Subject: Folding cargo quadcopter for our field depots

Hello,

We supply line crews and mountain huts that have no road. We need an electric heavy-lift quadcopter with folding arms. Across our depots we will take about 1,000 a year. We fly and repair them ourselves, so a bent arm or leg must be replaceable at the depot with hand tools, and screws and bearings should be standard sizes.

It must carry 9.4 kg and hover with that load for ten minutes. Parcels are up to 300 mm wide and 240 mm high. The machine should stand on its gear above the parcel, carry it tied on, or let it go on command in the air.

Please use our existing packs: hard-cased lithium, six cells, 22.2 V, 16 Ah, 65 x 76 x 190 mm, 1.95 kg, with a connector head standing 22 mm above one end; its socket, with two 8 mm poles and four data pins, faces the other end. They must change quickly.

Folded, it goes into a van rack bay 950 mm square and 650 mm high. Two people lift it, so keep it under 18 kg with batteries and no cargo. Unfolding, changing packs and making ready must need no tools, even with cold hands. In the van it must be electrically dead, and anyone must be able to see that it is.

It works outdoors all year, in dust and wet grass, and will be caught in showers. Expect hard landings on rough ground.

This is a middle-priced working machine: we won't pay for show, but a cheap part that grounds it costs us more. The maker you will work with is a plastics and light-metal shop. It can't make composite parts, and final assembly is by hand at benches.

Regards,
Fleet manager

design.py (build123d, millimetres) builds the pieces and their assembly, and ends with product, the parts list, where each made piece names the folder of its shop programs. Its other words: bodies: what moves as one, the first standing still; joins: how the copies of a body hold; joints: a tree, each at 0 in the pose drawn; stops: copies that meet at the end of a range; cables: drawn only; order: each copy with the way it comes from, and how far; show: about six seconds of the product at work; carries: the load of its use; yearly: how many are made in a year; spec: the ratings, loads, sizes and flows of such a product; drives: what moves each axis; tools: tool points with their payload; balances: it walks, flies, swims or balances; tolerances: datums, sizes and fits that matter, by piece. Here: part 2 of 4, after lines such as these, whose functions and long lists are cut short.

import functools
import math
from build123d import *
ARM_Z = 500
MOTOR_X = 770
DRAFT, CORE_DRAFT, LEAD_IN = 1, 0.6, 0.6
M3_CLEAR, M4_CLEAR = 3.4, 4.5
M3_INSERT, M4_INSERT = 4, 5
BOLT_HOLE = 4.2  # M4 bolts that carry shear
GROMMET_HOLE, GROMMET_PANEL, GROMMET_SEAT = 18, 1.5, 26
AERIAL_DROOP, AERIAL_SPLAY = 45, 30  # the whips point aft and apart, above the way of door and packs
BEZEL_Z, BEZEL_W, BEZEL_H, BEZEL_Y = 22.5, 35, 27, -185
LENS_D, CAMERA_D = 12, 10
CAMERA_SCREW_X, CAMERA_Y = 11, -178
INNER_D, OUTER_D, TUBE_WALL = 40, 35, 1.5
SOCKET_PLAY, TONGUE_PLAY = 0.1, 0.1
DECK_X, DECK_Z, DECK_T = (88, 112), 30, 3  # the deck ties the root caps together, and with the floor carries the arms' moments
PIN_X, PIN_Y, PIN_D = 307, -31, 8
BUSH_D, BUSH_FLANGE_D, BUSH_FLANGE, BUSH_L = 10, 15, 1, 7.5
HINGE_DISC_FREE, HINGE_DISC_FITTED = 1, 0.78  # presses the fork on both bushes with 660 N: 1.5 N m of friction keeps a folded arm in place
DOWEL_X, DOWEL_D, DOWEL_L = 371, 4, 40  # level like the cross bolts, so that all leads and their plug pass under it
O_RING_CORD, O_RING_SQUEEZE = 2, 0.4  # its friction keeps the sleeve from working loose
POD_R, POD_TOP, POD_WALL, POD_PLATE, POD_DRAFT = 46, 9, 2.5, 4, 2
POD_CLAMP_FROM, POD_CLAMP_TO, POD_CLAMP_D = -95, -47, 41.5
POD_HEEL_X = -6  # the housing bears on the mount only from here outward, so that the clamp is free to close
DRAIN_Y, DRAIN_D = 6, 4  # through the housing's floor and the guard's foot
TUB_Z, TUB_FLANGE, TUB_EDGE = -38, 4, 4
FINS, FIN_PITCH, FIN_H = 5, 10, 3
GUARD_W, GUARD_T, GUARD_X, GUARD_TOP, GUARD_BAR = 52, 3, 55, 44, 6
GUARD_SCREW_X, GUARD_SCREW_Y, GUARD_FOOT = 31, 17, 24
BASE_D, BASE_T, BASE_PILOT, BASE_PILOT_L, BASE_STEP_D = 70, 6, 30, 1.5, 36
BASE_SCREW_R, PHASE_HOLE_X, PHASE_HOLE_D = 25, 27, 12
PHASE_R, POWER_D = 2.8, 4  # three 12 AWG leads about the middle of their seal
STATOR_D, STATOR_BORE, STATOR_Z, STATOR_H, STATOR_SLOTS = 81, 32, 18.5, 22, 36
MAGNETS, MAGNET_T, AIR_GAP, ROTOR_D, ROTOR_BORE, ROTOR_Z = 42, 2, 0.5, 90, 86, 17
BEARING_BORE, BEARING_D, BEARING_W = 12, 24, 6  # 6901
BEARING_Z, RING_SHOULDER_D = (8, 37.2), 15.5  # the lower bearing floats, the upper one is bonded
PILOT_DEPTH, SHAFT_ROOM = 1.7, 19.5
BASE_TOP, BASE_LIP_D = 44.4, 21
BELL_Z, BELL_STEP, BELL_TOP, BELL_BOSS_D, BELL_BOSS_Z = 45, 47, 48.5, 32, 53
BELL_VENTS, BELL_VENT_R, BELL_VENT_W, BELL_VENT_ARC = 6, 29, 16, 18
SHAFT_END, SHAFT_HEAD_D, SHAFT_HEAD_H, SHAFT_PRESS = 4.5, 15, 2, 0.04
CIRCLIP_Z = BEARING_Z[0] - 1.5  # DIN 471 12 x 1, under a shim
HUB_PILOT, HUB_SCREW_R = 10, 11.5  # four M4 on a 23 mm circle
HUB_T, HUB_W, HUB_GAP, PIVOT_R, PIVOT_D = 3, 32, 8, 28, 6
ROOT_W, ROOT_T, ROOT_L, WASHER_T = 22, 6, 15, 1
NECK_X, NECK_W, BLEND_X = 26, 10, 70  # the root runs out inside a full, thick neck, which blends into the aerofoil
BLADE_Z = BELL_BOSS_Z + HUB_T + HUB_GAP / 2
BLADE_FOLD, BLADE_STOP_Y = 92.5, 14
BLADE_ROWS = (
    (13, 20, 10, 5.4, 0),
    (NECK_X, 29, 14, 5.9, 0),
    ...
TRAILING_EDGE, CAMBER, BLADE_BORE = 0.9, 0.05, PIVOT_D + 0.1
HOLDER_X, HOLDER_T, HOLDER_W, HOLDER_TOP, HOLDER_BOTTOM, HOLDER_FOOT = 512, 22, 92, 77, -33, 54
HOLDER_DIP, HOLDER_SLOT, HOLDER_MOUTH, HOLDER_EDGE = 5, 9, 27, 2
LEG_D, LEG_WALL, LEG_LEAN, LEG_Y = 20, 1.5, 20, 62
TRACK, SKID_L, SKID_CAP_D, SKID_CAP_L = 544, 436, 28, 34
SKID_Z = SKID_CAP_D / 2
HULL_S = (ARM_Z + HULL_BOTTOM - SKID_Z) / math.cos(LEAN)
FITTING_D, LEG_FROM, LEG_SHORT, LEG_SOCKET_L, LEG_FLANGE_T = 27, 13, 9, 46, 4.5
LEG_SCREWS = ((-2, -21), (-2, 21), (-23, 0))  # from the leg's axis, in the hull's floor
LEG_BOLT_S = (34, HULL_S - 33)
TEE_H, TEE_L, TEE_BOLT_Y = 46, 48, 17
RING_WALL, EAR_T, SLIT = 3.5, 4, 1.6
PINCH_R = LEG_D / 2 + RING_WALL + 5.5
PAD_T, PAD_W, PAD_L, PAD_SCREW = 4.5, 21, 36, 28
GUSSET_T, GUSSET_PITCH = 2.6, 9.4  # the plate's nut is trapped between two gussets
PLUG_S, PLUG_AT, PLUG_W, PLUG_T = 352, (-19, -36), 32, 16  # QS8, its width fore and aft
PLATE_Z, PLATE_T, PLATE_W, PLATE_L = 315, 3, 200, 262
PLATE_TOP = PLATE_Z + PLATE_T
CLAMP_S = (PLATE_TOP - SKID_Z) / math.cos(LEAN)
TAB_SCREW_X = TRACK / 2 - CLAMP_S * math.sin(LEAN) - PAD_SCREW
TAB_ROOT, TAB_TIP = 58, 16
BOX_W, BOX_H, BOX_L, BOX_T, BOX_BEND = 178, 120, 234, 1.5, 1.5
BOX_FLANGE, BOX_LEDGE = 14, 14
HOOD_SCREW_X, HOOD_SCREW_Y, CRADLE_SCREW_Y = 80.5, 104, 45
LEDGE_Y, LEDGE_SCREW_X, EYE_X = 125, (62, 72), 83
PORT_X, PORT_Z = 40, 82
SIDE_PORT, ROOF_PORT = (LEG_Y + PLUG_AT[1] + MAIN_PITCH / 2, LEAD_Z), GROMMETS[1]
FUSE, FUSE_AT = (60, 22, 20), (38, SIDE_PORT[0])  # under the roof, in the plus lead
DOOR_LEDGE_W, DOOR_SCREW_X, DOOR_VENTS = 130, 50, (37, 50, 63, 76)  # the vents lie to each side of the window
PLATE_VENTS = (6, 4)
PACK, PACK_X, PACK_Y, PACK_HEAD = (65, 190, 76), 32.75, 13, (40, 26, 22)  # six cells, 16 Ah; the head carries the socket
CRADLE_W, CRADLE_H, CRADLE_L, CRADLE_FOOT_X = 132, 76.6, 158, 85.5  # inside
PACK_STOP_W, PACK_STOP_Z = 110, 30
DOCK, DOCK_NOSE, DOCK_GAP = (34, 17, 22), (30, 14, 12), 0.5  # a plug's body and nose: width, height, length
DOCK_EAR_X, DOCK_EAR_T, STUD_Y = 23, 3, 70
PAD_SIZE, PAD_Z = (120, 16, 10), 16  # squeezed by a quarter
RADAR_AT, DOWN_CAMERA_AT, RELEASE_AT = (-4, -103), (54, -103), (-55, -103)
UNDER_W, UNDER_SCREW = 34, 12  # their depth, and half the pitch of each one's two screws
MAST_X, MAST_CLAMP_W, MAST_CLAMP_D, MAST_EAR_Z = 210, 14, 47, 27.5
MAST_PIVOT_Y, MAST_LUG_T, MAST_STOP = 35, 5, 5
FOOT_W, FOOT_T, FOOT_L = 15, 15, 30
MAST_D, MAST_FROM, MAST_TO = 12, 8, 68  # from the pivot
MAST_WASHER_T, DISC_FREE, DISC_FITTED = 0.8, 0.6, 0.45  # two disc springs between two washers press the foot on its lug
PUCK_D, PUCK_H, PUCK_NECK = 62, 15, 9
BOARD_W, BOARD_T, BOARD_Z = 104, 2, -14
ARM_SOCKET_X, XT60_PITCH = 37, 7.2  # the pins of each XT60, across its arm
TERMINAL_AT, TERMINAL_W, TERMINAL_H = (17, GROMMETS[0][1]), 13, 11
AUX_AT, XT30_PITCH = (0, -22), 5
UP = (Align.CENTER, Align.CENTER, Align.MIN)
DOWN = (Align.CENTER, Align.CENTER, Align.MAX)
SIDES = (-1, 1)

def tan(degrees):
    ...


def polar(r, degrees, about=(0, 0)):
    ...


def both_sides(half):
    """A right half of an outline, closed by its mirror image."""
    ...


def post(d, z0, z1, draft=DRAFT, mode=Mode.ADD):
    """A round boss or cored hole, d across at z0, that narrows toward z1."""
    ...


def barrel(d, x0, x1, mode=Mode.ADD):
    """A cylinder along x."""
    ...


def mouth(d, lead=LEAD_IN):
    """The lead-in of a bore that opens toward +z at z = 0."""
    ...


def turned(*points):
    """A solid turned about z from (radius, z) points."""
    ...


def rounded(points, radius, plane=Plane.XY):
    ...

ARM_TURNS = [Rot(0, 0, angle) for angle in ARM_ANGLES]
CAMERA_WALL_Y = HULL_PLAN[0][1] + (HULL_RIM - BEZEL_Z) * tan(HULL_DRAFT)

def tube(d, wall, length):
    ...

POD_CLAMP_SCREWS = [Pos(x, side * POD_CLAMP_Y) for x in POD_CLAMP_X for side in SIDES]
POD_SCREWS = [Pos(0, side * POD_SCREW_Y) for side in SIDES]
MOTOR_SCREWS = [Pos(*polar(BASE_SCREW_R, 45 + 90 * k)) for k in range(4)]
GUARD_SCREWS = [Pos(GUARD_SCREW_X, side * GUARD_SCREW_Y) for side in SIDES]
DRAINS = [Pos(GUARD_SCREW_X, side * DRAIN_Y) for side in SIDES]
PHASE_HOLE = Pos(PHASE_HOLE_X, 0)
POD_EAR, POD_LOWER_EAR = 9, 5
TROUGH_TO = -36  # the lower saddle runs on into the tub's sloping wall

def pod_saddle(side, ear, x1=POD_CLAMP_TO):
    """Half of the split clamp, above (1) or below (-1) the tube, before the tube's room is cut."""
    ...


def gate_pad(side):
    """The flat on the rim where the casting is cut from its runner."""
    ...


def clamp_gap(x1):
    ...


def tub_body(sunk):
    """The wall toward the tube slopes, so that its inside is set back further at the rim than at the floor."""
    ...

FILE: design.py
@functools.cache
def controller_housing_casting():
    with BuildPart() as room:
        add(tub_body(POD_WALL))
        with Locations(*GUARD_SCREWS):
            post(8, TUB_Z, TUB_Z + 9, POD_DRAFT, Mode.SUBTRACT)
    with BuildPart() as housing:
        post(2 * POD_R, 0, -TUB_FLANGE, POD_DRAFT)
        add([tub_body(0), pod_saddle(-1, POD_LOWER_EAR, TROUGH_TO), gate_pad(-1)])
        with BuildSketch(Plane.XY.offset(TUB_Z + 0.5)):
            with Locations((0, 0)), GridLocations(1, FIN_PITCH, 1, FINS):
                SlotOverall(40, 2.4)
        extrude(amount=-FIN_H - 0.5, taper=POD_DRAFT)
        add([room.part, clamp_gap(POD_HEEL_X)], mode=Mode.SUBTRACT)
        barrel(OUTER_D, POD_CLAMP_FROM - 1, TROUGH_TO + 2, Mode.SUBTRACT)
    return housing.part


def make_controller_housing():
    with BuildPart() as housing:
        add(controller_housing_casting())
        with Locations(*POD_CLAMP_SCREWS, *POD_SCREWS):
            Hole(M4_CLEAR / 2)
        with Locations(*GUARD_SCREWS):
            post(3, TUB_Z - 1, TUB_Z + 9, 0, Mode.SUBTRACT)  # M3
        with Locations(*DRAINS):
            Hole(DRAIN_D / 2)
    return housing.part


def folded(points, t, radius, width):
    """Sheet bent along a line of (x, z) points in its middle; it lies across y."""
    with BuildPart() as sheet:
        with BuildSketch(Plane.XZ):
            with BuildLine():
                FilletPolyline(*points, radius=radius + t / 2)
            trace(line_width=t)
        extrude(amount=width / 2, both=True)
    return sheet.part


GUARD_LINE = [(GUARD_FOOT, TUB_Z - GUARD_T / 2), (GUARD_X, TUB_Z - GUARD_T / 2), (GUARD_X, GUARD_TOP - 12), (GUARD_X - 7, GUARD_TOP)]
GUARD_WINDOWS = ((-28, -19), (-13, 19))  # from z, to z
GUARD_WINDOW_W, GUARD_WINDOW_R = (GUARD_W - 3 * GUARD_BAR) / 2, 3


def make_motor_guard():
    with BuildPart() as guard:
        add(folded(GUARD_LINE, GUARD_T, GUARD_T, GUARD_W))
        with BuildSketch(Plane.YZ.offset(GUARD_X)):
            for z0, z1 in GUARD_WINDOWS:
                with Locations((0, (z0 + z1) / 2)), GridLocations(GUARD_WINDOW_W + GUARD_BAR, 1, 2, 1):
                    RectangleRounded(GUARD_WINDOW_W, z1 - z0, GUARD_WINDOW_R)
        extrude(amount=GUARD_T, both=True, mode=Mode.SUBTRACT)
        with Locations(*GUARD_SCREWS):
            Hole(M3_CLEAR / 2)
        with Locations(*DRAINS):
            Hole(DRAIN_D / 2 + 1)
    return guard.part


# ---- Motors: all

PHASE_AT = [polar(PHASE_R, 120 * k) for k in range(3)]
HUB_SCREWS = [Pos(*polar(HUB_SCREW_R, 45 + 90 * k)) for k in range(4)]
BASE_END, BASE_SEAT_TOP = POD_TOP - BASE_PILOT_L, BEARING_Z[1] + BEARING_W


SEAT_D, GLUE_PLAY = BEARING_D + 0.02, 0.05
BASE_OUTSIDE = [(BASE_D / 2, POD_TOP + BASE_T), (BASE_STEP_D / 2, POD_TOP + BASE_T), (BASE_STEP_D / 2, STATOR_Z), ((STATOR_BORE - GLUE_PLAY) / 2, STATOR_Z), ((STATOR_BORE - GLUE_PLAY) / 2, BASE_TOP - LEAD_IN), ((STATOR_BORE - GLUE_PLAY) / 2 - LEAD_IN, BASE_TOP)]
BASE_UNDERSIDE = [(BASE_PILOT / 2 - 0.4, BASE_END), (BASE_PILOT / 2, BASE_END + 0.4), (BASE_PILOT / 2, POD_TOP), (BASE_D / 2, POD_TOP)]
BASE_BORE = [(BASE_LIP_D / 2, BASE_TOP), (BASE_LIP_D / 2, BASE_SEAT_TOP), (SEAT_D / 2, BASE_SEAT_TOP), (SEAT_D / 2, BASE_END + 0.3), (SEAT_D / 2 + 0.3, BASE_END)]


def make_motor_base():
    with BuildPart() as base:
        add(turned(*BASE_UNDERSIDE, *BASE_OUTSIDE, *BASE_BORE))
        with Locations(*MOTOR_SCREWS):
            Hole(2)  # M4
        with Locations(PHASE_HOLE):
            Hole(PHASE_HOLE_D / 2)
    return base.part


SPACER_L, SPACER_BORE = BEARING_Z[1] - BEARING_Z[0] - BEARING_W, BEARING_BORE + 0.2


def make_bearing_spacer():
    return tube(RING_SHOULDER_D, (RING_SHOULDER_D - SPACER_BORE) / 2, SPACER_L)


HEAD_Z, SPIGOT_R = BELL_BOSS_Z - SHAFT_HEAD_H, (ROTOR_BORE - GLUE_PLAY) / 2
BELL_UNDERSIDE = [(RING_SHOULDER_D / 2, BASE_SEAT_TOP), (RING_SHOULDER_D / 2, BELL_Z), (SPIGOT_R - 0.3, BELL_Z), (SPIGOT_R, BELL_Z + 0.3), (SPIGOT_R, BELL_STEP), (ROTOR_D / 2, BELL_STEP)]
BELL_TOPSIDE = [(ROTOR_D / 2, BELL_TOP - 0.6), (ROTOR_D / 2 - 0.6, BELL_TOP), (BELL_BOSS_D / 2, BELL_TOP), (BELL_BOSS_D / 2, BELL_BOSS_Z)]
BELL_BORE = [(SHAFT_HEAD_D / 2 + 0.25, BELL_BOSS_Z), (SHAFT_HEAD_D / 2 + 0.25, HEAD_Z), (BEARING_BORE / 2 + 0.5, HEAD_Z), (BEARING_BORE / 2, HEAD_Z - 0.5),
             (BEARING_BORE / 2, BASE_SEAT_TOP + LEAD_IN), (BEARING_BORE / 2 + LEAD_IN, BASE_SEAT_TOP)]


def make_motor_bell():
    with BuildPart() as bell:
        add(turned(*BELL_UNDERSIDE, *BELL_TOPSIDE, *BELL_BORE))
        with BuildSketch(Plane.XY.offset(BELL_Z)):
            with PolarLocations(0, BELL_VENTS):
                SlotArc(Edge.make_circle(BELL_VENT_R, start_angle=-BELL_VENT_ARC / 2, end_angle=BELL_VENT_ARC / 2), BELL_VENT_W)
        extrude(amount=BELL_TOP - BELL_Z, mode=Mode.SUBTRACT)
        with Locations(*HUB_SCREWS):
            Hole(2)  # M4
    return bell.part


HUB_TOP = BELL_BOSS_Z + 2 * HUB_T + HUB_GAP
CIRCLIP_GROOVE_D, CIRCLIP_GROOVE_W = 11.5, 1.1
SHAFT_JOURNAL = [(BEARING_BORE / 2 - 0.5, SHAFT_END), (BEARING_BORE / 2, SHAFT_END + 0.5), (BEARING_BORE / 2, BASE_SEAT_TOP), ((BEARING_BORE + SHAFT_PRESS) / 2, BASE_SEAT_TOP + 0.5), ((BEARING_BORE + SHAFT_PRESS) / 2, HEAD_Z), (SHAFT_HEAD_D / 2, HEAD_Z)]
SHAFT_PILOT = [(SHAFT_HEAD_D / 2, BELL_BOSS_Z - 0.1), (HUB_PILOT / 2 - 0.025, BELL_BOSS_Z - 0.1), (HUB_PILOT / 2 - 0.025, HUB_TOP - 1), (HUB_PILOT / 2 - 0.525, HUB_TOP - 0.5)]


def make_motor_shaft():
    with BuildPart() as shaft:
        add(turned((0, SHAFT_END), *SHAFT_JOURNAL, *SHAFT_PILOT, (0, SHAFT_PILOT[-1][1])))
        with Locations((0, 0, CIRCLIP_Z)):
            add(tube(CIRCLIP_GROOVE_D + 2, 1, CIRCLIP_GROOVE_W), mode=Mode.SUBTRACT)
    return shaft.part


# ---- Propellers

PIVOTS = [Pos(0, side * PIVOT_R) for side in SIDES]
HUB_PLAN = both_sides([(ROOT_W / 2, -PIVOT_R - ROOT_W / 2), (HUB_W / 2, 0), (ROOT_W / 2, PIVOT_R + ROOT_W / 2)])
SPACER_HALF = PIVOT_R - ROOT_W / 2 / math.cos(math.radians(BLADE_FOLD - 90)) - (BLADE_STOP_Y - 2) * tan(BLADE_FOLD - 90)


def make_hub_plate():
    with BuildPart() as plate:
        extrude(rounded(HUB_PLAN, 9), HUB_T)
        Hole(HUB_PILOT / 2)
        with Locations(*HUB_SCREWS):
            Hole(M4_CLEAR / 2)
        with Locations(*PIVOTS):
            Hole(PIVOT_D / 2)
    return plate.part


def make_hub_spacer():
    with BuildPart() as spacer:
        with BuildSketch():
            RectangleRounded(2 * BLADE_STOP_Y, 2 * SPACER_HALF, 2)
        extrude(amount=HUB_GAP)
        Hole(HUB_PILOT / 2 + 0.1)
        with Locations(*HUB_SCREWS):
            Hole(M4_CLEAR / 2)
    return spacer.part


def camber_line(f, chord, lead, pitch):
    """y and z at the fraction f of the chord. The section is sheared to its pitch, so that both mould halves draw; +y leads."""
    y, camber = lead - f * chord, CAMBER * chord * min(pitch / 6, 1)
    return y, y * tan(pitch) + 4 * camber * f * (1 - f) - camber / 2


def aerofoil(x, chord, lead, thick, pitch):
    full = min(max((BLEND_X - x) / (BLEND_X - NECK_X), 0), 1)

    def point(f, side):
        y, z = camber_line(f, chord, lead, pitch)
        foil = 1.3 * (thick - TRAILING_EDGE / 3) * math.sqrt(f) * (1 - f)
        neck = (thick - f * TRAILING_EDGE) / 2 * (1 - abs(2 * f - 1) ** 3) ** (1 / 3)
        return Vector(x, y, z + side * (foil + full * (neck - foil) + f * TRAILING_EDGE / 2))

    steps = (1, 0.93, 0.8, 0.6, 0.4, 0.22, 0.09, 0.02)
    points = [*(point(f, 1) for f in steps), point(0, 1), *(point(f, -1) for f in reversed(steps))]
    return Face(Wire([Edge.make_spline(points, parameters=[-math.sqrt(f) for f in steps] + [0] + [math.sqrt(f) for f in reversed(steps)]), Edge.make_line(points[-1], points[0])]))


@functools.cache
def blade_moulding():
    with BuildPart() as blade:
        with BuildSketch() as root:
            Circle(ROOT_W / 2)
            Polygon((0, -ROOT_W / 2), (ROOT_L, -ROOT_W / 2), (NECK_X, -NECK_W / 2), (NECK_X, NECK_W / 2), (ROOT_L, ROOT_W / 2), (0, ROOT_W / 2), align=None)
        for side in SIDES:
            extrude(root.sketch, ROOT_T / 2, dir=(0, 0, side), taper=DRAFT)
        loft([aerofoil(*row) for row in BLADE_ROWS])
    return blade.part


def make_blade_ccw():
    with BuildPart() as blade:
        add(blade_moulding())
        Hole(BLADE_BORE / 2)
    return blade.part


def make_blade_cw():
    with BuildPart() as blade:
        add(mirror(blade_moulding(), Plane.XZ, mode=Mode.PRIVATE))
        Hole(BLADE_BORE / 2)
    return blade.part


def holder_outline():
    """Across the arm; both jaws open toward +x."""
    half = HOLDER_W / 2
    with BuildSketch() as outline:
        Polygon(*both_sides([(HOLDER_FOOT / 2, HOLDER_BOTTOM), (half, 4), (half, HOLDER_TOP), (half - 16, HOLDER_TOP), (14, HOLDER_TOP - HOLDER_DIP)]), align=None)
        fillet(outline.vertices(), 7)
        Circle(OUTER_D / 2 - 0.3, mode=Mode.SUBTRACT)
        Polygon((0, -HOLDER_MOUTH / 2), (16, -HOLDER_MOUTH / 2), (half + 1, -HOLDER_MOUTH / 2 - 4), (half + 1, HOLDER_MOUTH / 2 + 4), (16, HOLDER_MOUTH / 2), (0, HOLDER_MOUTH / 2), align=None, mode=Mode.SUBTRACT)
        with Locations((0, BLADE_Z - 0.5)):
            SlotOverall(HOLDER_W - 14, HOLDER_SLOT, mode=Mode.SUBTRACT)
            Rectangle(half + 1, HOLDER_SLOT - 5, align=(Align.MIN, Align.CENTER), mode=Mode.SUBTRACT)
    return outline.sketch


def make_blade_holder():
    with BuildPart() as holder:
        extrude(holder_outline(), HOLDER_T / 2, both=True)
        fillet(holder.edges().filter_by(Plane.XY), HOLDER_EDGE)
    return holder.part


# ---- Landing gear. A leg's frame: z up along the leg, x outboard.

LEVEL = Rot(0, LEG_LEAN, 0)  # from a leg's frame to upright
LEG_BOLTS = [Plane.YZ.location * Pos(0, s) for s in LEG_BOLT_S]


def make_leg():
    with BuildPart() as leg:
        with Locations((0, 0, LEG_FROM)):
            add(tube(LEG_D, LEG_WALL, HULL_S - LEG_SHORT - LEG_FROM))
        with Locations(*LEG_BOLTS):
            Hole(BOLT_HOLE / 2)
    return leg.part


SKID_BOLTS = [Plane.YZ.location * Pos(side * (LEG_Y + TEE_BOLT_Y), 0) for side in SIDES]


def make_skid():
    with BuildPart() as skid:
        with Locations(Plane.XZ.offset(-SKID_L / 2)):
            add(tube(LEG_D, LEG_WALL, SKID_L))
        with Locations(*SKID_BOLTS):
            Hole(BOLT_HOLE / 2)
    return skid.part


def make_skid_cap():
    with BuildPart() as cap:
        post(SKID_CAP_D, 0, SKID_CAP_L, 0)
        fillet(cap.edges().group_by(Axis.Z)[-1], 6)
        post(LEG_D - 0.4, 0, SKID_CAP_L - 4, 0, Mode.SUBTRACT)
    return cap.part


def level_slab(z0, z1):
    """What lies between two heights, seen from a leg's frame."""
    with BuildPart() as slab:
        with Locations(LEVEL * Pos(0, 0, z0)):
            Box(300, 300, z1 - z0, align=UP)
    return slab.part


LEG_FLANGE = [(10, -30), (16, -8), (16, 8), (10, 30), (-9, 30), (-30, 7), (-30, -7), (-9, -30)]
LEG_MOUTH = Pos(0, 0, -LEG_SOCKET_L) * Rot(180, 0, 0)


@functools.cache
def leg_socket_body():
    """About the point where the leg's axis meets the hull."""
    with BuildPart() as socket:
        extrude(rounded(LEG_FLANGE, 5, Plane.XY.offset(13)), -26, taper=DRAFT)
        add(level_slab(-LEG_FLANGE_T, 0), mode=Mode.INTERSECT)
        post(FITTING_D + 1, 6, -LEG_SOCKET_L, CORE_DRAFT)
        add(level_slab(0, 20), mode=Mode.SUBTRACT)
        post(LEG_D - 2, -LEG_SHORT, 6, DRAFT, Mode.SUBTRACT)
        with Locations(LEG_MOUTH):
            mouth(LEG_D + SOCKET_PLAY)
    return socket.part


def make_leg_socket():
    with BuildPart() as socket:
        add(leg_socket_body())
        post(LEG_D + SOCKET_PLAY, -LEG_SOCKET_L, -LEG_SHORT, 0, Mode.SUBTRACT)
        with Locations(*[LEVEL * Pos(x, y) for x, y in LEG_SCREWS]):
            post(M4_CLEAR, 1, -LEG_FLANGE_T - 1, 0, Mode.SUBTRACT)
        with Locations(Pos(0, 0, -HULL_S) * LEG_BOLTS[1]):
            Hole(BOLT_HOLE / 2)
    return socket.part


TEE_BOLTS = [Plane.YZ.location * Pos(side * TEE_BOLT_Y, 0) for side in SIDES]
TEE_MOUTHS = [Pos(0, 0, TEE_H), *[Rot(90 * side, 0, 0) * Pos(0, 0, TEE_L / 2) for side in SIDES]]


@functools.cache
def skid_tee_body():
    with BuildPart() as tee:
        with Locations(Plane.XZ):
            Cylinder(FITTING_D / 2, TEE_L)
        chamfer(tee.edges().filter_by(GeomType.CIRCLE), 1)
        post(FITTING_D - 0.6, 0, TEE_H, 0)
        chamfer(tee.edges().group_by(Axis.Z)[-1], 1)
        post(LEG_D - 1.2, LEG_FROM, 0, CORE_DRAFT, Mode.SUBTRACT)
        with Locations(*TEE_MOUTHS):
            mouth(LEG_D + SOCKET_PLAY)
    return tee.part


def make_skid_tee():
    with BuildPart() as tee:
        add(skid_tee_body())
        with Locations(Plane.XZ):
            Hole((LEG_D + SOCKET_PLAY) / 2)
        post(LEG_D + SOCKET_PLAY, TEE_H, LEG_FROM, 0, Mode.SUBTRACT)
        with Locations(LEG_BOLTS[0], *TEE_BOLTS):
            Hole(BOLT_HOLE / 2)
    return tee.part


def pinch_ring(z0, z1):
    """A ring round a leg with two ears toward +y; it narrows toward z1."""
    ear = SLIT / 2 + EAR_T
    with BuildPart() as ring:
        post(LEG_D + 2 * RING_WALL + 0.4, z0, z1, CORE_DRAFT)
        extrude(rounded([(-ear, 5), (ear, 5), (ear, PINCH_R + 5), (-ear, PINCH_R + 5)], 1.5, Plane.XY.offset(z0)), z1 - z0, taper=CORE_DRAFT)
    return ring.part


def pinch_room(z0, z1, cored):
    """The slit and the bore, which leaves the mould tapered."""
    with BuildPart() as room:
        post(LEG_D - 0.3 * cored, z1, z0, CORE_DRAFT * cored)
        post(LEG_D + 2 * LEAD_IN, z1, z1 - 2 * LEAD_IN, 45)
        extrude(rounded([(-SLIT / 2, 0), (SLIT / 2, 0), (SLIT / 2, PINCH_R + 6), (-SLIT / 2, PINCH_R + 6)], 0, Plane.XY.offset(z0)), z1 - z0, taper=-CORE_DRAFT)
    return room.part


CLAMP_FROM, CLAMP_TO = -6, 18
PINCH_BOLT = Plane.YZ.location * Pos(PINCH_R, CLAMP_TO / 2)
PAD_BOLT = LEVEL * Pos(-PAD_SCREW, 0)


@functools.cache
def leg_clamp_moulding(cored=False):
    """About the point where the leg's axis meets the battery plate's top."""
    with BuildPart() as clamp:
        extrude(rounded([(0, -PAD_W / 2), (0, PAD_W / 2), (-PAD_L + 2, PAD_W / 2), (-PAD_L + 2, -PAD_W / 2)], 3, Plane.XY.offset(CLAMP_FROM)), CLAMP_TO - CLAMP_FROM, taper=CORE_DRAFT)
        add(level_slab(0, PAD_T), mode=Mode.INTERSECT)
        with BuildSketch(Plane.XY.offset(CLAMP_FROM)):
            with Locations((1 - PAD_L / 2, 0)), GridLocations(1, GUSSET_PITCH, 1, 2):
                Rectangle(PAD_L - 10, GUSSET_T)
        extrude(amount=CLAMP_TO - CLAMP_FROM, taper=CORE_DRAFT)
        add(pinch_ring(CLAMP_FROM, CLAMP_TO))
        add([level_slab(-20, 0), pinch_room(CLAMP_FROM, CLAMP_TO, cored)], mode=Mode.SUBTRACT)
    return clamp.part


def make_leg_clamp():
    with BuildPart() as clamp:
        add(leg_clamp_moulding())
        with Locations(PINCH_BOLT):
            Hole(M4_CLEAR / 2)
        with Locations(PAD_BOLT):
            post(M4_CLEAR, PAD_T + 1, -1, 0, Mode.SUBTRACT)
    return clamp.part


BRACKET_L = 14
BRACKET_BOLT = Plane.YZ.location * Pos(PINCH_R, BRACKET_L / 2)


@functools.cache
def plug_bracket_moulding(cored=False):
    with BuildPart() as bracket:
        add(pinch_ring(0, BRACKET_L))
        with BuildSketch():
            with Locations(PLUG_AT):
                RectangleRounded(PLUG_T + 6, PLUG_W + 6, 4)
        extrude(amount=BRACKET_L, taper=CORE_DRAFT)
        extrude(rounded([(-9, -6), (-16, PLUG_AT[1] + PLUG_W / 2 + 1), (-11, PLUG_AT[1] + PLUG_W / 2 + 1), (-5, -8)], 0), BRACKET_L, taper=CORE_DRAFT)
        add(pinch_room(0, BRACKET_L, cored), mode=Mode.SUBTRACT)
        with BuildSketch():
            with Locations(PLUG_AT):
                RectangleRounded(PLUG_T + 0.1, PLUG_W + 0.1, 1.5)
        extrude(amount=BRACKET_L, taper=-CORE_DRAFT, mode=Mode.SUBTRACT)
    return bracket.part


def make_plug_bracket():
    with BuildPart() as bracket:
        add(plug_bracket_moulding())
        with Locations(BRACKET_BOLT):
            Hole(M4_CLEAR / 2)
    return bracket.part


# ---- Battery box, about the middle of the plate's top

TAB_SCREWS = [(side * TAB_SCREW_X, end * LEG_Y) for side in SIDES for end in SIDES]
HOOD_SCREWS, CRADLE_SCREWS = ([(side * HOOD_SCREW_X, end * y) for side in SIDES for end in SIDES] for y in (HOOD_SCREW_Y, CRADLE_SCREW_Y))
CLINCH_HOLE = 4.2
EYES = [(side * EYE_X, end * LEDGE_Y) for side in SIDES for end in SIDES]
LEDGE_SCREWS = [(side * x, -LEDGE_Y) for side in SIDES for x in LEDGE_SCREW_X]
DOOR_SCREWS = [(side * DOOR_SCREW_X, LEDGE_Y) for side in SIDES]
UNDER_SCREWS = [(x + side * UNDER_SCREW, y) for x, y in (RADAR_AT, DOWN_CAMERA_AT, RELEASE_AT) for side in SIDES]


def plate_outline():
    half, tip = PLATE_W / 2, TAB_SCREW_X + 11
    tabs = [p for y in (-LEG_Y, LEG_Y) for p in ((half, y - TAB_ROOT / 2), (tip, y - TAB_TIP / 2), (tip, y + TAB_TIP / 2), (half, y + TAB_ROOT / 2))]
    with BuildSketch() as outline:
        add(rounded(both_sides([(half, -PLATE_L / 2), *tabs, (half, PLATE_L / 2)]), 3))
        with Locations((0, PACK_Y)), GridLocations(19, 42, *PLATE_VENTS):
            SlotOverall(32, 11, rotation=90, mode=Mode.SUBTRACT)
        for holes, d in ((TAB_SCREWS + EYES, M4_CLEAR), (HOOD_SCREWS + CRADLE_SCREWS + UNDER_SCREWS, M3_CLEAR)):
            with Locations(*holes):
                Circle(d / 2, mode=Mode.SUBTRACT)
    return outline.sketch


def make_battery_plate():
    with BuildPart() as plate:
        extrude(plate_outline(), -PLATE_T)
        with Locations(*LEDGE_SCREWS):
            Hole(1.5)  # M3
        with Locations(*DOOR_SCREWS):
            Hole(CLINCH_HOLE / 2)
    return plate.part


HOOD_HALF = (BOX_W - BOX_T) / 2
HOOD_LINE = both_sides([(BOX_W / 2 - BOX_FLANGE, BOX_T / 2), (HOOD_HALF, BOX_T / 2), (HOOD_HALF, BOX_H - BOX_T / 2)])
HOOD_L = BOX_L - 2 * BOX_T - 0.4
FUSE_SCREWS = [(FUSE_AT[0] + side * UNDER_SCREW, FUSE_AT[1]) for side in SIDES]
LEAD_PORTS = [Plane.YZ.offset(BOX_W / 2).location * Pos(SIDE_PORT), Pos(*ROOF_PORT, BOX_H)]


def make_box_hood():
    with BuildPart() as hood:
        add(folded(HOOD_LINE, BOX_T, BOX_BEND, HOOD_L))
        with Locations(*HOOD_SCREWS):
            post(CLINCH_HOLE, 0, BOX_T, 0, Mode.SUBTRACT)
        with Locations(*CRADLE_SCREWS):
            post(M3_CLEAR, 0, BOX_T, 0, Mode.SUBTRACT)
        with Locations(*LEAD_PORTS):
            post(GROMMET_HOLE, 0, -BOX_T, 0, Mode.SUBTRACT)
        with Locations(*FUSE_SCREWS):
            post(M3_CLEAR, BOX_H, BOX_H - BOX_T, 0, Mode.SUBTRACT)
    return hood.part


CRADLE_TOP, CRADLE_HALF = CRADLE_H + BOX_T, (CRADLE_W + BOX_T) / 2
CRADLE_LINE = both_sides([(CRADLE_FOOT_X, 1.5 * BOX_T), (CRADLE_HALF, 1.5 * BOX_T), (CRADLE_HALF, CRADLE_H + BOX_T / 2)])  # its feet lie on the hood's
PACK_STOP_Y = PACK[1] / 2 - PACK_Y + BOX_T / 2
PACK_STOP_LINE = [(0, CRADLE_H + BOX_T / 2), (PACK_STOP_Y, CRADLE_H + BOX_T / 2), (PACK_STOP_Y, PACK_STOP_Z)]  # x toward the nose
STUDS, STUD_D = [(side * PACK_X + ear * DOCK_EAR_X, STUD_Y) for side in SIDES for ear in SIDES], 3


def make_battery_cradle():
    with BuildPart() as cradle:
        add(folded(CRADLE_LINE, BOX_T, BOX_BEND, CRADLE_L))
        with Locations(Rot(0, 0, -90)):
            add(folded(PACK_STOP_LINE, BOX_T, BOX_BEND, PACK_STOP_W))
        with Locations(*CRADLE_SCREWS):
            Hole(CLINCH_HOLE / 2)
        with Locations(*STUDS):
            Hole(STUD_D / 2)
    return cradle.part


# An end panel: x out of the box from its face, y across. Its top flange is tucked under the hood.
END_LINE = [(BOX_LEDGE, BOX_T / 2), (-BOX_T / 2, BOX_T / 2), (-BOX_T / 2, BOX_H - 1.5 * BOX_T - 0.1), (-BOX_FLANGE, BOX_H - 1.5 * BOX_T - 0.1)]
TUCK_W, END_SHOULDER = BOX_W - 10, 6
LEDGE_OUT = LEDGE_Y - BOX_L / 2


def end_panel(ledge_w, notch):
    with BuildPart() as panel:
        add(folded(END_LINE, BOX_T, BOX_BEND, BOX_W))
        for side in SIDES:
            with Locations((0, side * (TUCK_W / 2 + 20), BOX_H - END_SHOULDER)):
                Box(60, 40, 20, align=UP, mode=Mode.SUBTRACT)
            with Locations((0, side * (ledge_w / 2 + 20), notch)):
                Box(60, 40, 20, align=DOWN, mode=Mode.SUBTRACT)
    return panel.part


def make_box_front():
    with BuildPart() as front:
        add(end_panel(BOX_W, 0))
        with Locations(*[Plane.YZ.location * Pos(side * PORT_X, PORT_Z) for side in SIDES]):
            Hole(GROMMET_HOLE / 2)
        for holes, d in ((LEDGE_SCREW_X, M3_CLEAR), ((EYE_X,), M4_CLEAR)):
            with Locations(*[(LEDGE_OUT, side * x) for side in SIDES for x in holes]):
                Hole(d / 2)
    return front.part


DOOR_VENT, DOOR_NOTCH = (5, 56), 11  # width and height; the notches pass the cargo eyes' nuts
DOOR_WINDOW, DOOR_WINDOW_LAP = (50, 56, 2), 5  # width and height of the opening, thickness of the pane; it shows whether the packs are in


def make_box_door():
    with BuildPart() as door:
        add(end_panel(DOOR_LEDGE_W, DOOR_NOTCH))
        with BuildSketch(Plane.YZ):
            with Locations(*[(side * x, BOX_H / 2) for side in SIDES for x in DOOR_VENTS]):
                SlotOverall(DOOR_VENT[1], DOOR_VENT[0], rotation=90)
            with Locations((0, BOX_H / 2)):
                RectangleRounded(DOOR_WINDOW[0], DOOR_WINDOW[1], 4)
        extrude(amount=-BOX_T, mode=Mode.SUBTRACT)
        with Locations(*[(LEDGE_OUT, side * DOOR_SCREW_X) for side in SIDES]):
            Hole(M3_CLEAR / 2)
    return door.part


def make_door_window():
    with BuildPart() as window:
        with BuildSketch():
            RectangleRounded(DOOR_WINDOW[0] + 2 * DOOR_WINDOW_LAP, DOOR_WINDOW[1] + 2 * DOOR_WINDOW_LAP, 4)
        extrude(amount=DOOR_WINDOW[2])
    return window.part


def make_battery_pad():
    with BuildPart() as pad:
        with BuildSketch():
            RectangleRounded(*PAD_SIZE[:2], 3)
        extrude(amount=PAD_SIZE[2])
    return pad.part


# ---- Antenna mast. The clamp's frame: z along the arm, x toward the mast, y up.

MAST_BOLTS = [Plane.YZ.location * Pos(side * MAST_EAR_Z, MAST_CLAMP_W / 2) for side in SIDES]
MAST_EAR_T, MAST_GRIP = 4.5, 0.05


def half_ring():
    with BuildPart() as ring:
        post(MAST_CLAMP_D, 0, MAST_CLAMP_W, CORE_DRAFT)
        extrude(rounded([(-5, -MAST_EAR_Z - 4), (MAST_EAR_T, -MAST_EAR_Z - 4), (MAST_EAR_T, MAST_EAR_Z + 4), (-5, MAST_EAR_Z + 4)], 1.5), MAST_CLAMP_W, taper=CORE_DRAFT)
        split(bisect_by=Plane((0.5, 0, 0), z_dir=(1, 0, -tan(CORE_DRAFT))), keep=Keep.TOP)
        post(INNER_D - MAST_GRIP, 0, MAST_CLAMP_W, 0, Mode.SUBTRACT)
    return ring.part


@functools.cache
def mast_strap_moulding():
    return half_ring()


@functools.cache
def mast_clamp_moulding():
    x, half = MAST_PIVOT_Y, FOOT_W / 2
    low, high = -half - MAST_STOP, half + 3.5
    lying = [(x + half + 0.5, low), (x + 19, low), (x + 19, -half), (x + half + 0.5, -half)]
    upright = [(17, high), (x - half, high), (x - half, high + MAST_STOP), (14, high + MAST_STOP)]
    with BuildPart() as clamp:
        add(half_ring())
        extrude(rounded([(16, low - 0.5), (x + 20, low - 0.5), (x + 20, 3 - half), (x + 4, half + 2), (x - half + 1, high + MAST_STOP + 0.5), (12, high + MAST_STOP + 0.5)], 1), MAST_LUG_T, taper=CORE_DRAFT)
        for stop in (lying, upright):
            extrude(rounded(stop, 0, Plane.XY.offset(MAST_LUG_T)), 5, taper=CORE_DRAFT)
        post(INNER_D - MAST_GRIP, 0, MAST_CLAMP_W, 0, Mode.SUBTRACT)
        with Locations((MAST_PIVOT_Y, 0)):
            Hole(BOLT_HOLE / 2)
    return clamp.part


def drilled_ears(moulding, d):
    with BuildPart() as half:
        add(moulding)
        with Locations(*MAST_BOLTS):
            Hole(d / 2)
    return half.part


def make_mast_clamp():
    return drilled_ears(mast_clamp_moulding(), M3_INSERT)


def make_mast_strap():
    return drilled_ears(mast_strap_moulding(), M3_CLEAR)


def make_mast_foot():
    """The pivot along z, the mast along x."""
    with BuildPart() as foot:
        with Locations((FOOT_L / 2 - FOOT_W / 2, 0)):
            Box(FOOT_L, FOOT_W, FOOT_T)
        Hole(BOLT_HOLE / 2)
        barrel(MAST_D + 0.1, MAST_FROM, FOOT_L, Mode.SUBTRACT)
    return foot.part


def make_mast():
    return tube(MAST_D, 1, MAST_TO - MAST_FROM)


# ---- Bought pieces

BUTTON_HEADS = {3: (5.7, 1.65, 2), 4: (7.6, 2.2, 2.5), 6: (10.5, 3.3, 4)}  # ISO 7380: diameter, height, key
LOCK_NUTS = {3: (5.5, 2.4, 4), 4: (7, 3.2, 5), 5: (8, 4.7, 6.2), 6: (10, 5.2, 7)}  # ISO 10511: across flats, hexagon's height, height


def key_socket(across, z, depth):
    with BuildPart() as socket:
        with BuildSketch(Plane.XY.offset(z)):
            RegularPolygon(across / 2, 6, major_radius=False)
        extrude(amount=-depth)
    return socket.part


def shank(d, length):
    return [(d / 2, 0), (d / 2, 0.12 * d - length), (0.38 * d, -length), (0, -length)]


@functools.cache
def make_button_screw(d=4, length=12):
    head, high, key = BUTTON_HEADS[d]
    with BuildPart() as screw:
        with BuildSketch(Plane.XZ):
            with BuildLine():
                Polyline((head / 2, 0.15 * high), (head / 2, 0), *shank(d, length), (0, high), (0.65 * key, high))
                ThreePointArc((0.65 * key, high), (0.38 * head, 0.7 * high), (head / 2, 0.15 * high))
            make_face()
        revolve(axis=Axis.Z)
        add(key_socket(key, high, 0.6 * high), mode=Mode.SUBTRACT)
    return screw.part

@functools.cache
def make_cap_screw(length=10):
    """ISO 4762 M4."""
    with BuildPart() as screw:
        add(turned((0, 4), (3.15, 4), (3.5, 3.6), (3.5, 0), *shank(4, length)))
        add(key_socket(3, 4, 2.2), mode=Mode.SUBTRACT)
    return screw.part


def make_camera_screw():
    with BuildPart() as screw:
        add(turned((0, 1.8), (1.4, 1.8), (2.1, 1.06), (2.1, 0), (1.1, 0), (1.1, -4.74), (0.2, -6.5), (0, -6.5)))
        with Locations((0, 0, 1.8)), PolarLocations(0, 2, 0, 180):
            Box(2.2, 0.5, 1, align=DOWN, mode=Mode.SUBTRACT)
    return screw.part


@functools.cache
def make_lock_nut(d=4):
    across, hexagon, high = LOCK_NUTS[d]
    with BuildPart() as nut:
        add(key_socket(across, hexagon, hexagon))
        with Locations((0, 0, hexagon)):
            Cone(0.47 * across, 0.4 * across, high - hexagon, align=UP)
        Hole(d / 2)
    return nut.part


@functools.cache
def make_insert(d=4, length=8):
    with BuildPart() as insert:
        Cylinder(d / 2 + 0.5, length, align=DOWN)
        Hole(d / 2)
    return insert.part


def washer(bore, outside, thick):
    return tube(outside, (outside - bore) / 2, thick)


def make_clinch_nut():
    return turned((1.5, -0.9), (2.1, -0.9), (2.1, 0), (3.15, 0), (3.15, 1.5), (1.5, 1.5))


def make_clinch_stud():
    return turned((0, 10), (STUD_D / 2 - 0.35, 10), (STUD_D / 2, 9.65), (STUD_D / 2, 0), (0, 0))


def make_phase_seal():
    with BuildPart() as seal:
        Cylinder(PHASE_HOLE_D / 2 + 0.4, BASE_T, align=UP)
        with Locations(*PHASE_AT):
            Hole(POWER_D / 2)
    return seal.part


def make_hinge_disc_spring():
    """DIN 2093 A 12.5, unloaded; its outer edge bears on z = 0."""
    return turned((6.25, 0), (6.25, 0.7), (3.1, HINGE_DISC_FREE), (3.1, HINGE_DISC_FREE - 0.7))


def make_hinge_bush():
    return turned((PIN_D / 2, BUSH_FLANGE), (BUSH_FLANGE_D / 2, BUSH_FLANGE), (BUSH_FLANGE_D / 2, 0), (BUSH_D / 2, 0), (BUSH_D / 2, BUSH_FLANGE - BUSH_L + 0.8), (BUSH_D / 2 - 0.3, BUSH_FLANGE - BUSH_L), (PIN_D / 2, BUSH_FLANGE - BUSH_L))


def make_spring_pin():
    """ISO 8752, as fitted."""
    r, end = DOWEL_D / 2, DOWEL_L / 2
    with BuildPart() as pin:
        add(turned((r - 0.8, -end), (r - 0.4, -end), (r, 0.75 - end), (r, end - 0.75), (r - 0.4, end), (r - 0.8, end)))
        Box(r, 0.5, DOWEL_L, align=(Align.MIN, Align.CENTER, Align.CENTER), mode=Mode.SUBTRACT)
    return pin.part


def make_disc_spring():
    """DIN 2093 A 8, unloaded; its inner edge bears on z = 0."""
    return turned((2.1, 0), (4, DISC_FREE - 0.4), (4, DISC_FREE), (2.1, 0.4))


def make_sleeve_o_ring():
    with BuildPart() as ring:
        Torus((OUTER_D - 0.5 + O_RING_CORD) / 2, O_RING_CORD / 2)
    return ring.part


@functools.cache
def make_grommet(hole=GROMMET_HOLE, bore=14, flange=22, panel=GROMMET_PANEL):
    with BuildPart() as grommet:
        with Locations((0, 0, 1), (0, 0, -panel - 1)):
            Cylinder(flange / 2, 2)
        fillet(grommet.edges(), 0.8)
        Cylinder(hole / 2 - 0.05, panel, align=DOWN)
        Hole(bore / 2)
    return grommet.part


def make_bearing_inner_ring():
    return washer(BEARING_BORE, 15.8, BEARING_W)


def make_bearing_outer_ring():
    r, w = BEARING_D / 2, BEARING_W
    return turned((7.95, 0.3), (10.2, 0.3), (10.2, 0), (r, 0), (r, w), (10.2, w), (10.2, w - 0.3), (7.95, w - 0.3))


WAVE_Z = POD_TOP - PILOT_DEPTH


def make_preload_washer():
    """Three waves, at its working height."""
    rise = (BEARING_Z[0] - WAVE_Z - 0.25) / 2
    inner, outer = (Edge.make_spline([(*polar(r, a), rise + rise * math.cos(math.radians(3 * a))) for a in range(0, 360, 10)], periodic=True) for r in (10.2, 11.8))
    with BuildPart() as spring:
        extrude(Face.make_surface_from_curves(inner, outer), amount=0.25, dir=(0, 0, 1))
    return spring.part


def make_circlip():
    r = CIRCLIP_GROOVE_D / 2
    with BuildPart() as clip:
        with BuildSketch():
            with Locations((0, 0.36)):
                Circle(r + 1.44)
            with Locations((-3.35, -0.6 * r), (3.35, -0.6 * r)):
                Rectangle(3.4, r + 3.3, align=(Align.CENTER, Align.MAX))
            Circle(r + 3.3, mode=Mode.INTERSECT)
            Circle(r, mode=Mode.SUBTRACT)
            Rectangle(3.3, 2 * r + 2, align=(Align.CENTER, Align.MAX), mode=Mode.SUBTRACT)
            with Locations((-3.35, -6.5), (3.35, -6.5)):
                Circle(0.85, mode=Mode.SUBTRACT)
        extrude(amount=1)
    return clip.part


TOOTH_FROM, TOOTH_TO, TOOTH_W, COIL_W, COIL_OVER = 28, STATOR_D / 2 - 1.5, 2.4, 4.7, 2.5


def make_stator():
    """Laminations on a spoked hub."""
    with BuildPart() as stator:
        with BuildSketch(Plane.XY.offset(STATOR_Z)):
            Circle(STATOR_D / 2)
            Circle(TOOTH_TO, mode=Mode.SUBTRACT)
            with PolarLocations(STATOR_D / 2, STATOR_SLOTS, 180 / STATOR_SLOTS):
                Rectangle(5, 1.6, mode=Mode.SUBTRACT)
            with PolarLocations((TOOTH_FROM + TOOTH_TO) / 2, STATOR_SLOTS):
                Rectangle(TOOTH_TO - TOOTH_FROM + 1, TOOTH_W)
            Circle(TOOTH_FROM)
            Circle(TOOTH_FROM - 3.5, mode=Mode.SUBTRACT)
            with PolarLocations(21, 6):
                Rectangle(9, 2.5)
            Circle(STATOR_BORE / 2 + 2)
            Circle(STATOR_BORE / 2, mode=Mode.SUBTRACT)
        extrude(amount=STATOR_H)
    return stator.part


def make_winding():
    """The coils' heads above and below the teeth, joined through the slots."""
    with BuildPart() as winding:
        with BuildSketch(Plane.XY.offset(STATOR_Z - COIL_OVER)):
            with PolarLocations((TOOTH_FROM + TOOTH_TO) / 2, STATOR_SLOTS):
                Rectangle(TOOTH_TO - TOOTH_FROM - 1, COIL_W)
        extrude(amount=STATOR_H + 2 * COIL_OVER)
        with BuildSketch(Plane.XY.offset(STATOR_Z)):
            with PolarLocations((TOOTH_FROM + TOOTH_TO) / 2, STATOR_SLOTS):
                Rectangle(TOOTH_TO - TOOTH_FROM + 1, TOOTH_W)
        extrude(amount=STATOR_H, mode=Mode.SUBTRACT)
        with Locations((0, 0, STATOR_Z - COIL_OVER)):
            add(washer(2 * TOOTH_FROM - 3, 2 * TOOTH_FROM + 3, COIL_OVER - 0.5))  # the links between the coils
    return winding.part


def make_magnet_ring():
    face = STATOR_D / 2 + AIR_GAP
    with BuildPart() as ring:
        with Locations((0, 0, ROTOR_Z)):
            add(washer(ROTOR_BORE, ROTOR_D, BELL_STEP - ROTOR_Z))
        with BuildSketch(Plane.XY.offset(STATOR_Z)):
            with PolarLocations(face + (MAGNET_T + 0.2) / 2, MAGNETS):
                Rectangle(MAGNET_T + 0.2, 5)
        extrude(amount=STATOR_H)
    return ring.part


PIVOT_SHOULDER, PIVOT_THREAD = 13, 8.5


def make_blade_bolt():
    """Its head bears on z = 0."""
    with BuildPart() as bolt:
        add(turned((0, 3.5), (4.6, 3.5), (5, 3.1), (5, 0), (PIVOT_D / 2 - 0.01, 0), (PIVOT_D / 2 - 0.01, -PIVOT_SHOULDER), (2.5, -PIVOT_SHOULDER), *shank(5, PIVOT_SHOULDER + PIVOT_THREAD)[1:]))
        add(key_socket(3, 3.5, 2.2), mode=Mode.SUBTRACT)
    return bolt.part


def block(length, width, height, corner=3, edge=1):
    with BuildPart() as case:
        with BuildSketch():
            RectangleRounded(length, width, corner)
        extrude(amount=height)
        chamfer(case.edges().group_by(Axis.Z)[-1], edge)
    return case.part


# Modules on the deck: size, place, and each socket's plug, wall (as an angle, or the top) and place on it
# Each voltage has a plug of its own shape. The links between the modules arch from top to top, where fingers reach them.
PORT_HEIGHT, PORT_DEPTH, SIGNAL_BACK, TOP = 7, 3, 5, None
SIGNAL, FIVE, TWELVE, FEED, COAX = "Signal plug", "Controller supply plug", "Supply plug", "Module feed plug", "Coax plug"
PLUG_SIZES = {SIGNAL: (7.5, 5.5), FIVE: (14, 5.5), TWELVE: (9.6, 7), FEED: (10.2, 5.2), COAX: (4, 4)}
MODULES = {
    "controller": ((48, 72, 14), (0, 0), {"arm 1": (SIGNAL, 0, -24), "arm 2": (SIGNAL, 0, 24), "arm 3": (SIGNAL, 180, -24), "arm 4": (SIGNAL, 180, 24),
                                          "power": (FIVE, TOP, (11, -26)), "radio": (SIGNAL, TOP, (-13, -26)), "hub": (SIGNAL, TOP, (-13, 24))}),
    "power": ((40, 50, 14), (29, -82), {"controller": (FIVE, TOP, (-9, 16)), "hub": (TWELVE, TOP, (11, 8)), "radio": (TWELVE, TOP, (-11, -4)), "battery": (FEED, 90, -12), "lamp": (SIGNAL, -90, 0)}),
    "radio": ((44, 52, 15), (-31, -82), {"controller": (SIGNAL, TOP, (-6, 19)), "power": (TWELVE, TOP, (13, 19)), "camera": (SIGNAL, -90, 12), "down camera": (SIGNAL, 90, 15),
                                         "antenna 1": (COAX, 180, -12), "antenna 2": (COAX, 180, 2)}),
    "hub": ((56, 36, 12), (0, 68), {"controller": (SIGNAL, TOP, (-13, -9)), "power": (TWELVE, TOP, (18, -9)), "cargo": (TWELVE, 180, 2), "satellite": (SIGNAL, 180, -10),
                                    "packs": (SIGNAL, 0, 0), "tail lamp": (SIGNAL, 90, 0)}),
}
SPEED_CONTROLLER, SPEED_CONTROLLER_X = (44, 44, 14), 2


def port(name, socket):
    """The mouth of a module's socket; z points out of it."""
    size, _, sockets = MODULES[name]
    _, wall, along = sockets[socket]
    if wall is TOP:
        return Pos(*along, size[2])
    return Rot(0, 0, wall) * Pos(size[wall % 180 != 0] / 2, along, PORT_HEIGHT) * Plane.YZ.location


def plug_body(kind, grown, back):
    width, thick = (size + grown for size in PLUG_SIZES[kind])
    if kind == COAX:
        return turned((0, -PORT_DEPTH), (width / 2, -PORT_DEPTH), (width / 2, back), (0, back))
    return keyed(width, thick, -PORT_DEPTH, back)


def module(name):
    size, _, sockets = MODULES[name]
    with BuildPart() as case:
        add(block(*size))
        for socket, (kind, _, _) in sockets.items():
            with Locations(port(name, socket)):
                add(plug_body(kind, 0, 0), mode=Mode.SUBTRACT)
    return case.part


def make_radio():
    with BuildPart() as radio:
        add(module("radio"))
        with Locations((0, 0, MODULES["radio"][0][2])):
            add(block(25, 25, 6, 2, 0.5))  # its fan
            with Locations((0, 0, 2)):
                add(washer(10, 23, 4), mode=Mode.SUBTRACT)
    return radio.part


def make_module_plug(kind=SIGNAL):
    return plug_body(kind, PLUG_GRIP, SIGNAL_BACK)


def make_speed_controller():
    return block(*SPEED_CONTROLLER)


PACK_SOCKET = Pos(0, PACK[1] / 2 - PACK_HEAD[1], CRADLE_TOP + DOCK[1] / 2) * Rot(90, 0, 0)  # it opens toward the nose; plus toward -x
DOCK_EAR_Z = PACK_Y + PACK_SOCKET.position.Y - STUD_Y


def make_battery():
    with BuildPart() as pack:
        Box(*PACK, align=UP)
        fillet(pack.edges(), 4)
        with Locations((0, (PACK[1] - PACK_HEAD[1]) / 2, PACK[2] - 4)):
            add(block(*PACK_HEAD[:2], PACK_HEAD[2] + 4))
        with Locations(PACK_SOCKET):
            add(keyed(*DOCK_NOSE[:2], -DOCK_NOSE[2] - DOCK_GAP, 0), mode=Mode.SUBTRACT)
    return pack.part


def make_battery_plug():
    """In the frame of the pack's socket; its two ears lie on the cradle."""
    with BuildPart() as plug:
        add(keyed(*(size + PLUG_GRIP for size in DOCK_NOSE[:2]), -DOCK_NOSE[2], DOCK_GAP))
        chamfer(plug.edges().group_by(Axis.Z)[0], 1.5)
        with Locations((0, 0, DOCK_GAP)):
            Box(*DOCK, align=UP)
        with Locations(Pos(0, -DOCK[1] / 2, DOCK_EAR_Z) * Rot(-90, 0, 0)):
            add(block(2 * DOCK_EAR_X + 9, 10, DOCK_EAR_T, 2, 0.3))
            with GridLocations(2 * DOCK_EAR_X, 1, 2, 1):
                Hole(2)
    return plug.part


CAMERA_HEAD, CAMERA_L, CAMERA_LUG = (16, 16, 4), 18, 1.5
CAMERA_SEAL, CAMERA_SEAL_FREE = 1.4, 2


def make_nose_camera():
    """The lens looks along +z; its lugs bear on z = 0."""
    with BuildPart() as camera:
        Box(2 * CAMERA_SCREW_X + 5, 8, CAMERA_LUG, align=DOWN)
        post(CAMERA_D + 4, CAMERA_Y - CAMERA_WALL_Y + CAMERA_SEAL, -CAMERA_LUG, 0, Mode.SUBTRACT)
        post(CAMERA_D + 4, CAMERA_Y - CAMERA_WALL_Y + CAMERA_SEAL, 0, 0)
        post(CAMERA_D, 0, -CAMERA_L, 0)
        Box(*CAMERA_HEAD, align=UP)
        post(LENS_D, 0, CAMERA_Y - BEZEL_Y + 0.5, 0)
        with Locations((0, 0, CAMERA_Y - BEZEL_Y + 0.5)):
            Cone(2.2, 4.6, 1, align=DOWN, mode=Mode.SUBTRACT)
        with GridLocations(2 * CAMERA_SCREW_X, 1, 2, 1):
            Hole(1.2)
    return camera.part


def make_satellite_antenna():
    """z along the mast, from its top."""
    r = PUCK_D / 2
    with BuildPart() as puck:
        post(PUCK_D, 0, PUCK_H, 0)
        fillet(puck.edges(), 5)
        post(MAST_D + 4, 0, -PUCK_NECK, 0)
        post(MAST_D + 0.1, 0, -PUCK_NECK, 0, Mode.SUBTRACT)
        with Locations((0, 0, PUCK_H - 0.6)):
            add([washer(2 * r - 17, 2 * r - 15, 1), washer(11, 13, 1)], mode=Mode.SUBTRACT)
    return puck.part


AERIAL_STUB = 9


def make_radio_antenna():
    """A hinged elbow on a threaded stub; the whip leans toward -y."""
    with BuildPart() as aerial:
        post(10, 0, 16, 0)
        post(6, 0, -AERIAL_STUB, 0)
        with Locations(Pos(0, 0, 10.5) * Rot(AERIAL_DROOP, 0, 0)):
            post(9, 0, 115, 0.6)
    return aerial.part


def make_antenna_nut():
    with BuildPart() as nut:
        add(key_socket(10, 3, 3))
        Hole(3)
    return nut.part


def make_tail_lamp():
    return block(26, 20, 8, 4, 2)


def hung(solid):
    """A unit that hangs under z = 0 by two M3 screws."""
    with BuildPart() as unit:
        add(solid)
        with GridLocations(2 * UNDER_SCREW, 1, 2, 1):
            post(3, 0, -7, 0, Mode.SUBTRACT)
    return unit.part


def make_fuse_holder():
    return hung(Rot(180, 0, 0) * block(*FUSE))


def make_radar_altimeter():
    return hung(Rot(180, 0, 0) * block(46, UNDER_W, 13, 2))


def make_down_camera():
    with BuildPart() as camera:
        extrude(rounded([(-23, 0), (-23, -8), (-14, -19), (-14, -26), (17, -26), (18, -19), (23, -8), (23, 0)], 1, Plane.XZ), UNDER_W / 2, both=True)
        with Locations((1.5, 0, -26)):
            Cone(8, 5, 2, align=UP, mode=Mode.SUBTRACT)
    return hung(camera.part)


# The load's ring lies in the slot of a fork, straight under the pivot, and the claw shuts that slot. Its seat is an arc about the pivot:
# the load neither turns the claw nor is lifted by it, and the fork strips the ring off as the claw swings away.
RELEASE_SIZE, HOOK_Z = (42, 38, 21), -10
HOOK_SEAT_R, HOOK_R, HOOK_T, HOOK_ARC = 21, 27, 4, (-116, -70)
THROAT_W, THROAT_TOP, FORK_W, FORK_T = 9, -12, 24, 4
HOOK_PIVOT = Plane.XZ.offset(RELEASE_SIZE[1] / 2).location * Pos(0, HOOK_Z)


def make_release_case():
    with BuildPart() as case:
        add(hung(Rot(180, 0, 0) * block(*RELEASE_SIZE, 2)))
        with BuildSketch(Plane(HOOK_PIVOT)):
            add(rounded(both_sides([(FORK_W / 2, -8), (FORK_W / 2, -HOOK_SEAT_R), (THROAT_W / 2 + 2, -HOOK_R), (THROAT_W / 2, -HOOK_R), (THROAT_W / 2, THROAT_TOP)]), 0.8))
        extrude(amount=-FORK_T)
        with Locations(HOOK_PIVOT):
            post(6.1, 0, -10, 0, Mode.SUBTRACT)
    return case.part


def make_release_hook():
    tip, root = HOOK_ARC
    with BuildPart() as hook:
        with BuildSketch(Plane.XY.offset(0.3)):
            with BuildLine():
                Polyline(polar(HOOK_R, root + 8), (10.5, -8.5), (5, 3), (-4, -4), (5.5, THROAT_TOP), polar(HOOK_SEAT_R, root))
                RadiusArc(polar(HOOK_SEAT_R, root), polar(HOOK_SEAT_R, tip), HOOK_SEAT_R)
                Line(polar(HOOK_SEAT_R, tip), polar(HOOK_R, tip))
                RadiusArc(polar(HOOK_R, tip), polar(HOOK_R, root + 8), -HOOK_R)
            make_face()
            Circle(7)
            with Locations(polar(HOOK_R + 1, tip + 5)):
                Circle(3.5)  # the knob that works it by hand
        extrude(amount=HOOK_T)
        post(6, 0.3, -9.8, 0)
    return hook.part


def make_cargo_eye():
    """The collar bears on z = 0, the ring stands above it."""
    with BuildPart() as eye:
        add(turned((0, 3), (4, 3), (5, 0), *shank(4, 12)))
        with Locations((0, 0, 10)):
            Torus(7.5, 1.5, rotation=(90, 0, 0))
    return eye.part


def make_door_screw():
    with BuildPart() as screw:
        add(turned((0, 7.5), (5.7, 7.5), (6, 7.2), (6, 5.3), (5.7, 5), (3, 5), (3, 0), *shank(3, 8)))
        with Locations((0, 0, 6.25)), PolarLocations(6, 16):
            Box(0.6, 0.6, 3, rotation=(0, 0, 45), mode=Mode.SUBTRACT)
    return screw.part


def make_leg_tie():
    with BuildPart() as tie:
        add(washer(LEG_D, LEG_D + 2.6, 4.8))
        with Locations((LEG_D / 2 + 3, 0, 2.4)):
            Box(4.5, 8, 7)
    return tie.part


def keyed(width, thick, z0, z1):
    """An XT housing's section, with two corners cut for its key."""
    w, t, cut = width / 2, thick / 2, thick / 3
    with BuildPart() as housing:
        extrude(rounded([(-w, -t), (w - cut, -t), (w, cut - t), (w, t - cut), (w - cut, t), (-w, t)], 0, Plane.XY.offset(z0)), z1 - z0)
    return housing.part


def socket_half(width, thick, length):
    """Its mouth lies on z = 0 and opens toward +z."""
    with BuildPart() as socket:
        with BuildSketch():
            RectangleRounded(width, thick, 1.5)
        extrude(amount=-length)
        add(keyed(width - 2, thick - 2, -7, 0), mode=Mode.SUBTRACT)
    return socket.part


def plug_half(width, thick, length):
    with BuildPart() as plug:
        add([keyed(width - 2 + PLUG_GRIP, thick - 2 + PLUG_GRIP, -7, 0), keyed(width, thick, 0, length)])
    return plug.part


XT60, XT30, QS8 = (15.5, 8, 16), (*PLUG_SIZES[FEED], 10), (PLUG_W, PLUG_T, 28)  # width, thickness, length
PLUG_BACK, PLUG_GRIP = 12, 0.04


def make_battery_terminal():
    with BuildPart() as terminal:
        Box(TERMINAL_W, TERMINAL_W, TERMINAL_H, align=UP)
        Hole(3)  # M6
    return terminal.part


LUG_PALM, LUG_BARREL, LUG_END = 2.5, 8.5, 26


def make_cable_lug():
    with BuildPart() as lug:
        with BuildSketch():
            Circle(6)
            Rectangle(14, LUG_BARREL - 1, align=(Align.MIN, Align.CENTER))
        extrude(amount=LUG_PALM)
        with Locations((0, 0, LUG_BARREL / 2)):
            barrel(LUG_BARREL, LUG_END - 15, LUG_END)
            barrel(5.8, LUG_END - 12, LUG_END, Mode.SUBTRACT)
        Hole(3.2)
    return lug.part


# ---- Places

FLIP = Rot(180, 0, 0)
BODY, BOX = Pos(0, 0, ARM_Z), Pos(0, 0, PLATE_TOP)
ARMS = [BODY * turn for turn in ARM_TURNS]
PODS = [arm * Pos(MOTOR_X, 0) for arm in ARMS]
PINS = [arm * Pos(PIN_X, PIN_Y) for arm in ARMS]
ALONG_ARM = Plane.YZ.location
LEGS = [Rot(0, 0, turn) * Pos(TRACK / 2, end * LEG_Y, SKID_Z) * Rot(0, -LEG_LEAN, 0) for turn in (0, 180) for end in SIDES]  # right front, right rear, left rear, left front
SKIDS = [leg * Pos(0, LEG_Y) for leg in LEGS[::2]]
LEG_CLAMPS = [leg * Pos(0, 0, CLAMP_S) for leg in LEGS]
BRACKET = LEGS[1] * Pos(0, 0, PLUG_S)
MAIN_PLUG = BRACKET * Pos(*PLUG_AT, BRACKET_L - QS8[2]) * FLIP * Rot(0, 0, 90)
MAST_CLAMP = ARMS[2] * Pos(MAST_X, 0) * ALONG_ARM
MAST_PIVOT = MAST_CLAMP * Pos(MAST_PIVOT_Y, 0)
MAST_AXIS = MAST_PIVOT * Pos(0, 0, MAST_LUG_T + FOOT_T / 2) * ALONG_ARM
MAST_SPRINGS = MAST_PIVOT * Pos(0, 0, MAST_LUG_T + FOOT_T + MAST_WASHER_T + DISC_FITTED)  # where the two discs meet
BOARD_TOP = BODY * Pos(0, 0, BOARD_Z + BOARD_T)
DECK_TOP = BODY * Pos(0, 0, DECK_Z + DECK_T)
ARM_SOCKETS = [BOARD_TOP * turn * Pos(ARM_SOCKET_X + XT60[2] - 2, 0, XT60[1] / 2) * ALONG_ARM for turn in ARM_TURNS]
AUX_SOCKET = BOARD_TOP * Pos(*AUX_AT, XT30[2])
